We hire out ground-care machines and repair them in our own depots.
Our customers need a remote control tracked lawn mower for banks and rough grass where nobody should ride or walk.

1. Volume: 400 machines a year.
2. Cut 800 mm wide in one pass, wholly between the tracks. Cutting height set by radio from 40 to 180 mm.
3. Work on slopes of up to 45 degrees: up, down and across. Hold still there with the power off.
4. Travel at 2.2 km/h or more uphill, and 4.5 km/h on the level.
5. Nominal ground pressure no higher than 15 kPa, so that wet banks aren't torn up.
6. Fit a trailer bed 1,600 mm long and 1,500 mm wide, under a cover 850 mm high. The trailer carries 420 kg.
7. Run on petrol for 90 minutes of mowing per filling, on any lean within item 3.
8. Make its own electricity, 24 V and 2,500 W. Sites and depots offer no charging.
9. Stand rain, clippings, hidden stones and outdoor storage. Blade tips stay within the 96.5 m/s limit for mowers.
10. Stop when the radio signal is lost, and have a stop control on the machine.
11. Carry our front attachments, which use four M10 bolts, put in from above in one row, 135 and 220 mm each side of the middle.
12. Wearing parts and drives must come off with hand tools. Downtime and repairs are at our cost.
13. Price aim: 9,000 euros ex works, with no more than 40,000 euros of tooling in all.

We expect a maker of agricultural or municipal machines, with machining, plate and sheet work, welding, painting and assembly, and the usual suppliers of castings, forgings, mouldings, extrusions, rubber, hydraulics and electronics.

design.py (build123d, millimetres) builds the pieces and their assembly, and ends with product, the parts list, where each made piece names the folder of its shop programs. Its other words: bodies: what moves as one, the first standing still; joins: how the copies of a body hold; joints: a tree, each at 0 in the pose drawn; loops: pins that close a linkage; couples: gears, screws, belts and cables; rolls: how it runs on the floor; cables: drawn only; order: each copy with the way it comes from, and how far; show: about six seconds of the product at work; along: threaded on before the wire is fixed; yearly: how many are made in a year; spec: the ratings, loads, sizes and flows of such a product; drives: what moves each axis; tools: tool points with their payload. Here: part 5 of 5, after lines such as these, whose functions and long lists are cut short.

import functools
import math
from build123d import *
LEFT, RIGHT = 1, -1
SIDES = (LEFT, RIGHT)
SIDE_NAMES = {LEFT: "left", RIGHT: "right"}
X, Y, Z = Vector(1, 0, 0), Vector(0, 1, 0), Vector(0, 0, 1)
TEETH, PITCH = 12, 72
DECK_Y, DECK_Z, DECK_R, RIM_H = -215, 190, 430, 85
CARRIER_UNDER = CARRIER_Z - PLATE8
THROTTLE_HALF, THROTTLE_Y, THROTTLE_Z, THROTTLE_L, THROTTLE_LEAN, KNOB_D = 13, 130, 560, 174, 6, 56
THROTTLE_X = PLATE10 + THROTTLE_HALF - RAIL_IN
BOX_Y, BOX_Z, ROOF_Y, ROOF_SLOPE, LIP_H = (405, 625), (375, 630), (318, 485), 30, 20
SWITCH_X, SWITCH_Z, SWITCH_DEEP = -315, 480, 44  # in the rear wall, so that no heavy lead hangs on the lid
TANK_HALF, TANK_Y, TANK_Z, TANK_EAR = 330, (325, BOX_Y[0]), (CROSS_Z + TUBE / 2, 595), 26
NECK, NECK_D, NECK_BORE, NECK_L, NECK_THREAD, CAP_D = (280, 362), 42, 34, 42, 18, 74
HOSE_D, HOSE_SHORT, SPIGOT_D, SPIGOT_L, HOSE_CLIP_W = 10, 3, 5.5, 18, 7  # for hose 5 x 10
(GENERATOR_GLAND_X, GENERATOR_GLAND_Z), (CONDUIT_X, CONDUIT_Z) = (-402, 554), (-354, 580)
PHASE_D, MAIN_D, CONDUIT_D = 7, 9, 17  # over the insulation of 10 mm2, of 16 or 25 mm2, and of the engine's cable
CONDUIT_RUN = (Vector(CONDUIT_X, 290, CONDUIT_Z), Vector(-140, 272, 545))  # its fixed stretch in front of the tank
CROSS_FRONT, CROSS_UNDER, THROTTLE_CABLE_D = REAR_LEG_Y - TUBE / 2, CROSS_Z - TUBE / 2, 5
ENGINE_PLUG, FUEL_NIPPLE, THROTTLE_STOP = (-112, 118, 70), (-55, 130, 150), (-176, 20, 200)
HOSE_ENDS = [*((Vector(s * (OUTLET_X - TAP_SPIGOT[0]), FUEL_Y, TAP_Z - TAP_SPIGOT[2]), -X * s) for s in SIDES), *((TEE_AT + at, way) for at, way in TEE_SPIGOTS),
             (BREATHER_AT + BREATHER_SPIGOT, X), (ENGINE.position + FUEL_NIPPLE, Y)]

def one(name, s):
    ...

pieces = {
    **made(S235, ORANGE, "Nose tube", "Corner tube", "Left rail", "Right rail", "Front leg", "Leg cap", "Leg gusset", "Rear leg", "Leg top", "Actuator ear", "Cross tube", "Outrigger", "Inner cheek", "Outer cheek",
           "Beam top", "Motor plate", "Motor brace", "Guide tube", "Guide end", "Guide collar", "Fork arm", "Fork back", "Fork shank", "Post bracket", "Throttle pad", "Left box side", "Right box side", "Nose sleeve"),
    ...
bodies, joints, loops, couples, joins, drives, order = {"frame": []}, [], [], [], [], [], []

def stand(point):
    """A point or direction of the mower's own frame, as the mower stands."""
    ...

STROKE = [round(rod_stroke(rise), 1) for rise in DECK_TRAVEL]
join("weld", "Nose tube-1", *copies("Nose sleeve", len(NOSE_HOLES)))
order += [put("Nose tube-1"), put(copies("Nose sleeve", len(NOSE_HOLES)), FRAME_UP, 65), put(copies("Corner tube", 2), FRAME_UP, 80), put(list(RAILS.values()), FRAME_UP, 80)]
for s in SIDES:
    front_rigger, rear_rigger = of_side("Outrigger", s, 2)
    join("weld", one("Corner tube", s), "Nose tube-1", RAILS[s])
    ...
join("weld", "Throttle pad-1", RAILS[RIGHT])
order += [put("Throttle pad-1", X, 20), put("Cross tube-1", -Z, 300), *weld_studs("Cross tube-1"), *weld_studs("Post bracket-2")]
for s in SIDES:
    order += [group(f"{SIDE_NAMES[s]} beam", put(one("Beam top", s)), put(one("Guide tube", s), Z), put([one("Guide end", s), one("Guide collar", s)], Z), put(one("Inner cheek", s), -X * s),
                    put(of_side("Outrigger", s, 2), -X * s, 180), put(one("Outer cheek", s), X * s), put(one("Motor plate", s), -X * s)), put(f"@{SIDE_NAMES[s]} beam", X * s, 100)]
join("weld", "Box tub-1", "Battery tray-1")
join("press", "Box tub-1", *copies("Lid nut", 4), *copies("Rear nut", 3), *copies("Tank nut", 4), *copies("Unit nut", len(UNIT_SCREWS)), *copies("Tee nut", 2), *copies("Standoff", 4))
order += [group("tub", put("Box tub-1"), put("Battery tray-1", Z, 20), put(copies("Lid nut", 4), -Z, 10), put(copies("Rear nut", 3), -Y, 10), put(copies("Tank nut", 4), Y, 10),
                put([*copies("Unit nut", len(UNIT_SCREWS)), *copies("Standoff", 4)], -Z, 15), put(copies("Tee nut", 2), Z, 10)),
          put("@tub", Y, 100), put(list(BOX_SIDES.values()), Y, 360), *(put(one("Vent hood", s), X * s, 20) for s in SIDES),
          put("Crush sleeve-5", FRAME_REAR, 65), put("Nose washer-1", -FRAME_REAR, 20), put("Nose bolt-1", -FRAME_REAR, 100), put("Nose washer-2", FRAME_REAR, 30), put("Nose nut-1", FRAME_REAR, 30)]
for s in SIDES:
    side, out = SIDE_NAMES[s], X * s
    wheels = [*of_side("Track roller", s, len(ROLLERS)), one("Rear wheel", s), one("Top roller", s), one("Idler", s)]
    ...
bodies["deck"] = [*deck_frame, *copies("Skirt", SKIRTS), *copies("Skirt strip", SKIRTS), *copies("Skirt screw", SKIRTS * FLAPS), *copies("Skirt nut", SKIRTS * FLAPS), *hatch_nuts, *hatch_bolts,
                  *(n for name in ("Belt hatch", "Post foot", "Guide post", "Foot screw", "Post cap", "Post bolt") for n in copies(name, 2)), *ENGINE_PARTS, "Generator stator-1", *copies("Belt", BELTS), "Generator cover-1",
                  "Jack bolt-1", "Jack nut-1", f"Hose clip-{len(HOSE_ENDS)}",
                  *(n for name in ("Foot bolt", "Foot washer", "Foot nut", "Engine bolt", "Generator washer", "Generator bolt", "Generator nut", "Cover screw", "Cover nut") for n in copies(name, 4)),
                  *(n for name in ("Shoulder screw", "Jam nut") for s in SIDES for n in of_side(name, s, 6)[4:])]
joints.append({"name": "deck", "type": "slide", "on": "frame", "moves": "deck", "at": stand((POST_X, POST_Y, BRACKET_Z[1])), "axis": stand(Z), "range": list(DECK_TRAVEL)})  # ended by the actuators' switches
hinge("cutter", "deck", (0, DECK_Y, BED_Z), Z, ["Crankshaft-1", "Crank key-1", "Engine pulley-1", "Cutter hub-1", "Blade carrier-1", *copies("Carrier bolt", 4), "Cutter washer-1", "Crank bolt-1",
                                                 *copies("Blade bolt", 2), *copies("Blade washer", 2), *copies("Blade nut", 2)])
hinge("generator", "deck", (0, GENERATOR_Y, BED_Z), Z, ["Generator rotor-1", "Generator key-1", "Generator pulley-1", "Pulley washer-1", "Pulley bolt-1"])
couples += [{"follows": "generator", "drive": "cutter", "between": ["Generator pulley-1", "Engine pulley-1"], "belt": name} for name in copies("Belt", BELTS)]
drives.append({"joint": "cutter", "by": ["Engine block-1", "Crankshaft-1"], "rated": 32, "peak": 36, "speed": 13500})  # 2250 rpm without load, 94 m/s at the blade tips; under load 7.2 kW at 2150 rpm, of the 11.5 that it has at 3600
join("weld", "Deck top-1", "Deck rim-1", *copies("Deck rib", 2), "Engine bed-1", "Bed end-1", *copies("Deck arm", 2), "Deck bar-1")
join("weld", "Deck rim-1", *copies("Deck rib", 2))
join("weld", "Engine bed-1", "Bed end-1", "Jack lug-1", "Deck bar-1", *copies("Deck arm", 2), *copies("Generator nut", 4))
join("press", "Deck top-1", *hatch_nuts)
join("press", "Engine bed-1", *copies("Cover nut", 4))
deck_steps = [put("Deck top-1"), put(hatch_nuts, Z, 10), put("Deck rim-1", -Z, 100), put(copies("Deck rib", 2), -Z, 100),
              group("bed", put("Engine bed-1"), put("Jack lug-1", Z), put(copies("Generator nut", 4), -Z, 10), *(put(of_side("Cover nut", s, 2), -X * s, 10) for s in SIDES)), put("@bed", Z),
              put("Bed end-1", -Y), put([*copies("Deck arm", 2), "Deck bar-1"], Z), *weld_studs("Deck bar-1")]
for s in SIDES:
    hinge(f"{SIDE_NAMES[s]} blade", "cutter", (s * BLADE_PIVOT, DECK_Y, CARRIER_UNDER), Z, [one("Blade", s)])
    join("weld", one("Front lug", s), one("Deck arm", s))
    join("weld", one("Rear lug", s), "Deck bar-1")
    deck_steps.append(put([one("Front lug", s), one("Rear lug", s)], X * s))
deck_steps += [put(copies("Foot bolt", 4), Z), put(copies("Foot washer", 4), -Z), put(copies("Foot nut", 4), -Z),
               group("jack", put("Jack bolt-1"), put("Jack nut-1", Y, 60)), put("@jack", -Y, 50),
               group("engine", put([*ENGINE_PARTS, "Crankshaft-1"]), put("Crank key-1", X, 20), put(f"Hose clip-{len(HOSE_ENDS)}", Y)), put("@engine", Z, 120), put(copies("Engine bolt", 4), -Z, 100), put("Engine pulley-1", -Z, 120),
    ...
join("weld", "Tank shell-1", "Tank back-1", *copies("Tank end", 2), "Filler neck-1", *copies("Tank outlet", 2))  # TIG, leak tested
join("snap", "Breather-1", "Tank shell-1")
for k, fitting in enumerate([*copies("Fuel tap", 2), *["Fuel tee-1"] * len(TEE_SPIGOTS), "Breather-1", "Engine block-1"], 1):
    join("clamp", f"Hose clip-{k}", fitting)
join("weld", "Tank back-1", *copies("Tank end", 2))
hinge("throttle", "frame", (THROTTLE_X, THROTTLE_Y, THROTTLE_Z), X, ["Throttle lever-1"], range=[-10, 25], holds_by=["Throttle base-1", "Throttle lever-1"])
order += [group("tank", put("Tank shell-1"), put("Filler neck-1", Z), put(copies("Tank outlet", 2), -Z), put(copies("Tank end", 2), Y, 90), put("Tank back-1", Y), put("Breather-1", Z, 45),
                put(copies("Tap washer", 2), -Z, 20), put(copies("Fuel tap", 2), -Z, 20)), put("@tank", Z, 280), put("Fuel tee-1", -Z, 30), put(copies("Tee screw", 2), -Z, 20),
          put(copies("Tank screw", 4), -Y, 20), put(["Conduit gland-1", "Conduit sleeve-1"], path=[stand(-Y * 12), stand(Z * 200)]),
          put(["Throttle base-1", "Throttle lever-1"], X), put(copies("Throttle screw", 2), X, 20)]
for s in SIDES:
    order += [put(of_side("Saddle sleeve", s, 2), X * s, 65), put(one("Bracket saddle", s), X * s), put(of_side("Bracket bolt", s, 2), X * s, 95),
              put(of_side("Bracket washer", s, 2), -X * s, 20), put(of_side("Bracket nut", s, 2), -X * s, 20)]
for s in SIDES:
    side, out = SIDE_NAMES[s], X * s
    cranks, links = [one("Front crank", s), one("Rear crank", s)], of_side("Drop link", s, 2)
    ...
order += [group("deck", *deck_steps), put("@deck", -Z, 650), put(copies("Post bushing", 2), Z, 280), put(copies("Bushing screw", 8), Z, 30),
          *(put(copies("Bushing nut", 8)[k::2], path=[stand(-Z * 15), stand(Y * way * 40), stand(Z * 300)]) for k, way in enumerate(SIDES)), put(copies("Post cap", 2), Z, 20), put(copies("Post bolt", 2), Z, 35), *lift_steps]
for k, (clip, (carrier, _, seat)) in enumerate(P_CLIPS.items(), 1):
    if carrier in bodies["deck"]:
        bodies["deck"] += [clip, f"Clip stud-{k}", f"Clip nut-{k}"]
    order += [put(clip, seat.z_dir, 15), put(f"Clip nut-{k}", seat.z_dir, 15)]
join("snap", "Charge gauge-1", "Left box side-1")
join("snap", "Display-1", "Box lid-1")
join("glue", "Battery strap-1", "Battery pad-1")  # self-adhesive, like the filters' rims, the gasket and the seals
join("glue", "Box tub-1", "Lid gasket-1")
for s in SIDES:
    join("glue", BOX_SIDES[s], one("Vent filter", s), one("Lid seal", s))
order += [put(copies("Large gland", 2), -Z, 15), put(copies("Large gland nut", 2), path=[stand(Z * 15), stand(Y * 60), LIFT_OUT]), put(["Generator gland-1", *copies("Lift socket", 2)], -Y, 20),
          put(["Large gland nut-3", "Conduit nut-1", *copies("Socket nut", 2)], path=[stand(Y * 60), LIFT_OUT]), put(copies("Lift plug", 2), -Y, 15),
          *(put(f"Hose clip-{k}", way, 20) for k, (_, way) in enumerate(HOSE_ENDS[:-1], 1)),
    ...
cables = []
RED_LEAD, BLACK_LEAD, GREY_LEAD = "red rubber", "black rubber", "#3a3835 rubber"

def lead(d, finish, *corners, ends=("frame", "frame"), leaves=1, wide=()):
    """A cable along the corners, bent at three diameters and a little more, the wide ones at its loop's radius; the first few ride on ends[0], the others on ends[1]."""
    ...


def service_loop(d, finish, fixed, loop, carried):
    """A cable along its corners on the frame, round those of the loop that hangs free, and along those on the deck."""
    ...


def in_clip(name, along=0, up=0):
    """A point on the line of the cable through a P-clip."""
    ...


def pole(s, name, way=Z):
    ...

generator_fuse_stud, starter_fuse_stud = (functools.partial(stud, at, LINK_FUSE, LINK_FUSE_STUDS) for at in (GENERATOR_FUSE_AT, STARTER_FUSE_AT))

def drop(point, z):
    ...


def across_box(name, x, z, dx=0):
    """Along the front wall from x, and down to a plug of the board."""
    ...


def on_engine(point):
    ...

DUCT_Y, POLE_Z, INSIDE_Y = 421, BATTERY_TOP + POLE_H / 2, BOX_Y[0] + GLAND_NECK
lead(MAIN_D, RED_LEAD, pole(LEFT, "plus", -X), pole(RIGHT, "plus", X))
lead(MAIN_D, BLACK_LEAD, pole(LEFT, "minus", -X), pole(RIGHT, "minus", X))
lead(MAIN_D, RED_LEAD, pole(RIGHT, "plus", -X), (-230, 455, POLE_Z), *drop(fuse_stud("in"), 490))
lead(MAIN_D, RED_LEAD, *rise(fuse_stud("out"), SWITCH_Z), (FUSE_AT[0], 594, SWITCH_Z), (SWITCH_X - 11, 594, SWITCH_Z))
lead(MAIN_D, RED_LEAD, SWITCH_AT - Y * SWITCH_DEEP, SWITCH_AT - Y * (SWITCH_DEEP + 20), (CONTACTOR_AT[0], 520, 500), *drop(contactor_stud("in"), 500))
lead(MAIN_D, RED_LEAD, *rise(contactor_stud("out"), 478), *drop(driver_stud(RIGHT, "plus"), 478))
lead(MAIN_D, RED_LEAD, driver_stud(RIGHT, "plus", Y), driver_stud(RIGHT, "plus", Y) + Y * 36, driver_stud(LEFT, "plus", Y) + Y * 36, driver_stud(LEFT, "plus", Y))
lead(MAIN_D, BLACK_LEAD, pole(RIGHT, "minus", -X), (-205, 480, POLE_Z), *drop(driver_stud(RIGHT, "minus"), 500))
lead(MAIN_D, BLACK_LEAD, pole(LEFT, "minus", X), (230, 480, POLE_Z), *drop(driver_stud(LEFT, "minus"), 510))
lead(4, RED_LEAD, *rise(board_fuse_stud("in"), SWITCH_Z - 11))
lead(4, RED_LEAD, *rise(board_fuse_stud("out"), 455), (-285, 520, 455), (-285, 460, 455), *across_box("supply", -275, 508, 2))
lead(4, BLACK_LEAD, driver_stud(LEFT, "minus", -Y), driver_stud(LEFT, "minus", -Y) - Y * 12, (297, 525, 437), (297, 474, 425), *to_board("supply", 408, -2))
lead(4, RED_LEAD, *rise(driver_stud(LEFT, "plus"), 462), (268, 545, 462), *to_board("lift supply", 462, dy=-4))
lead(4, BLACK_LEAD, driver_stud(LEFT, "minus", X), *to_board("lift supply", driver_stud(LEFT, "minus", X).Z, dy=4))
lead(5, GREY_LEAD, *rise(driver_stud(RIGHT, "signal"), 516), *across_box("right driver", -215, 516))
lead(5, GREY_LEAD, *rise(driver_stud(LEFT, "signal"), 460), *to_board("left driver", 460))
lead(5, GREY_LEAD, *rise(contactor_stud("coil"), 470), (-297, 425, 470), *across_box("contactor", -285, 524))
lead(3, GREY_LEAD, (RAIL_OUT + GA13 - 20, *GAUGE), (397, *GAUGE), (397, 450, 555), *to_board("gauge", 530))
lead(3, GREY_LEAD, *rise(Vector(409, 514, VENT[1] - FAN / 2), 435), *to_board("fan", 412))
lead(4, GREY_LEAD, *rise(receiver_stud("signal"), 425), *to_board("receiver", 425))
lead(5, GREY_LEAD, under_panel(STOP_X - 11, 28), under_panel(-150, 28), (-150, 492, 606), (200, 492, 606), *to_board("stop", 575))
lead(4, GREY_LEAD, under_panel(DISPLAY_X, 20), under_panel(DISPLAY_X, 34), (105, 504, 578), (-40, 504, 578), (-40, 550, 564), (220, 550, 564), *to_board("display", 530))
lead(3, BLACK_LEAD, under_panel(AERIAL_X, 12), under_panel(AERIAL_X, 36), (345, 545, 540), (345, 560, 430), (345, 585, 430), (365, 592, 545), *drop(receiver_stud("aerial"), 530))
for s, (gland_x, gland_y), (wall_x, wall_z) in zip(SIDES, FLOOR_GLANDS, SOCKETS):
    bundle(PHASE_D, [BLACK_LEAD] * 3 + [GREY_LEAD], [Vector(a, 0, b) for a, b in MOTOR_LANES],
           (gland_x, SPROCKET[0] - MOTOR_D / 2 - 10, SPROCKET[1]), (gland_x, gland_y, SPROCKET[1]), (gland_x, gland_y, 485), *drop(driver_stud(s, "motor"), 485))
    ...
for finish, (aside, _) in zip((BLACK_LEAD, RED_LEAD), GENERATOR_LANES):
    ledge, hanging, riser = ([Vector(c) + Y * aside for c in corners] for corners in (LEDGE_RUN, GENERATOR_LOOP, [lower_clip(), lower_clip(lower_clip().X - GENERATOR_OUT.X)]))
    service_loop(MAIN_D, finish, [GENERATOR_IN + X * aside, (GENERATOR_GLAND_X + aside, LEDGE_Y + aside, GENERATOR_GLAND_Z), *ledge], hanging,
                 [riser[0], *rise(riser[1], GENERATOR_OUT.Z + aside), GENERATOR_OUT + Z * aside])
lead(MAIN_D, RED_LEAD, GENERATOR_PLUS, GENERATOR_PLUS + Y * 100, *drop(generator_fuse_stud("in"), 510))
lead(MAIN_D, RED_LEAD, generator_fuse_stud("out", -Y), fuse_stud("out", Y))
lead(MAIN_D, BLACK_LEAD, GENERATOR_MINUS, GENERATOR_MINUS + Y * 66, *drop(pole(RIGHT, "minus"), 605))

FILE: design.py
# The engine's cable holds the starter's two leads (10 mm2) and those of its solenoid and ignition (1.5 mm2)
service_loop(CONDUIT_D, GREY_LEAD, [(CONDUIT_X, INSIDE_Y, CONDUIT_Z), *CONDUIT_RUN, in_clip("Conduit clip-1", -25), in_clip("Conduit clip-1")],
             [in_clip("Conduit clip-1", 30), (-90, 305, 265), (-325, 375, 210), in_clip("Conduit clip-2", 20)],
             [in_clip("Conduit clip-2"), in_clip("Conduit clip-2", -50), on_engine(ENGINE_PLUG) + Y * 50, on_engine(ENGINE_PLUG)])
lead(PHASE_D, RED_LEAD, starter_fuse_stud("in", X), (SWITCH_X, 604, starter_fuse_stud("in", X).Z), (SWITCH_X, 604, SWITCH_Z - 11))
lead(PHASE_D, RED_LEAD, (CONDUIT_X - 4, INSIDE_Y, CONDUIT_Z - 2), (CONDUIT_X - 4, 510, CONDUIT_Z - 2), *drop(starter_fuse_stud("out"), 530))
lead(PHASE_D, BLACK_LEAD, (CONDUIT_X, INSIDE_Y, CONDUIT_Z + 4), (CONDUIT_X, 458, CONDUIT_Z + 4), *drop(pole(LEFT, "minus"), 590))
lead(5, GREY_LEAD, (CONDUIT_X + 4, INSIDE_Y, CONDUIT_Z - 2), (CONDUIT_X + 4, 433, CONDUIT_Z - 2), *across_box("engine", -300, 532))
# Fuel hoses, breather hose and throttle wire; the cables' ties and lugs are left out
HOSE, (*TAP_ENDS, LEFT_INLET, RIGHT_INLET, TEE_OUTLET, BREATHER_END, ENGINE_INLET) = "black rubber NBR", (at + way * SPIGOT_L for at, way in HOSE_ENDS)
for s, tap_end, inlet in zip(SIDES, TAP_ENDS, (LEFT_INLET, RIGHT_INLET)):
    lead(HOSE_D, HOSE, tap_end, tap_end - X * s * 45, inlet + X * s * 45, inlet)
service_loop(HOSE_D, HOSE, [TEE_OUTLET, TEE_OUTLET - Y * 45, in_clip("Fuel clip-1", -30), in_clip("Fuel clip-1")],
             [in_clip("Fuel clip-1", 70), (-320, 110, 330), in_clip("Fuel clip-2", -70)],
             [in_clip("Fuel clip-2"), in_clip("Fuel clip-2", ENGINE_INLET.X - in_clip("Fuel clip-2").X), ENGINE_INLET])
lead(HOSE_D, HOSE, BREATHER_END, BREATHER_END + X * 65, (200, 390, BREATHER_END.Z), (350, 390, BREATHER_END.Z), (350, 390, BOX_Z[0] - 10))
# The throttle cable's clip keeps it off the guide post; its loop ends in the ferrule's stop on the engine
THROTTLE_OUT, THROTTLE_IN = Vector(THROTTLE_X, THROTTLE_Y - 28, THROTTLE_Z - 30), on_engine(THROTTLE_STOP)
THROTTLE_RUN = [THROTTLE_OUT, THROTTLE_OUT - Y * 27, in_clip("Throttle clip-1", -35), in_clip("Throttle clip-1"), in_clip("Throttle clip-1", 65), (-298, -118, 460), (-350, -222, 460), THROTTLE_IN - X * 10, THROTTLE_IN]
lead(THROTTLE_CABLE_D, BLACK_LEAD, *THROTTLE_RUN, ends=("frame", "deck"), leaves=6, wide=range(len(THROTTLE_RUN)))

product = {
    "name": "Radio-controlled tracked slope mower, 800 mm cut",
    "yearly": 400,
    "pieces": pieces,
    "bodies": bodies,
    "joins": joins,
    "joints": joints,
    "loops": loops,
    "couples": couples,
    "drives": drives,
    "rolls": {"along": stand(-Y), "wheels": [[f"{SIDE_NAMES[s]} rear wheel", one("Track", s)] for s in SIDES]},
    "tools": [{"on": "Blade carrier-1", "at": stand((0, DECK_Y, CARRIER_UNDER)), "payload_kg": 0}],
    "cables": cables,
    "order": order,
    "show": [{"move": {"left lift": STROKE[1]}, "seconds": 1.2}, {"move": {"left lift": -25, "cutter": -720}, "seconds": 1.5},
             {"move": {"left sprocket": 360, "right sprocket": 360, "roll": TEETH * PITCH, "cutter": -3600}, "seconds": 2.5, "steady": True}, {"move": {"left lift": 0}, "seconds": 0.8}],
    "spec": {"size": [1420, 1320, 760], "grams": 330000, "volts": 24, "watts": 2500,
             "flows": [{"of": "petrol", "bar": 0.05, "in": stand((*NECK, TANK_Z[1])), "out": stand(at + way * HOSE_SHORT), "bore": 3} for at, way in HOSE_ENDS[:2]]},  # from the neck through each tap
}
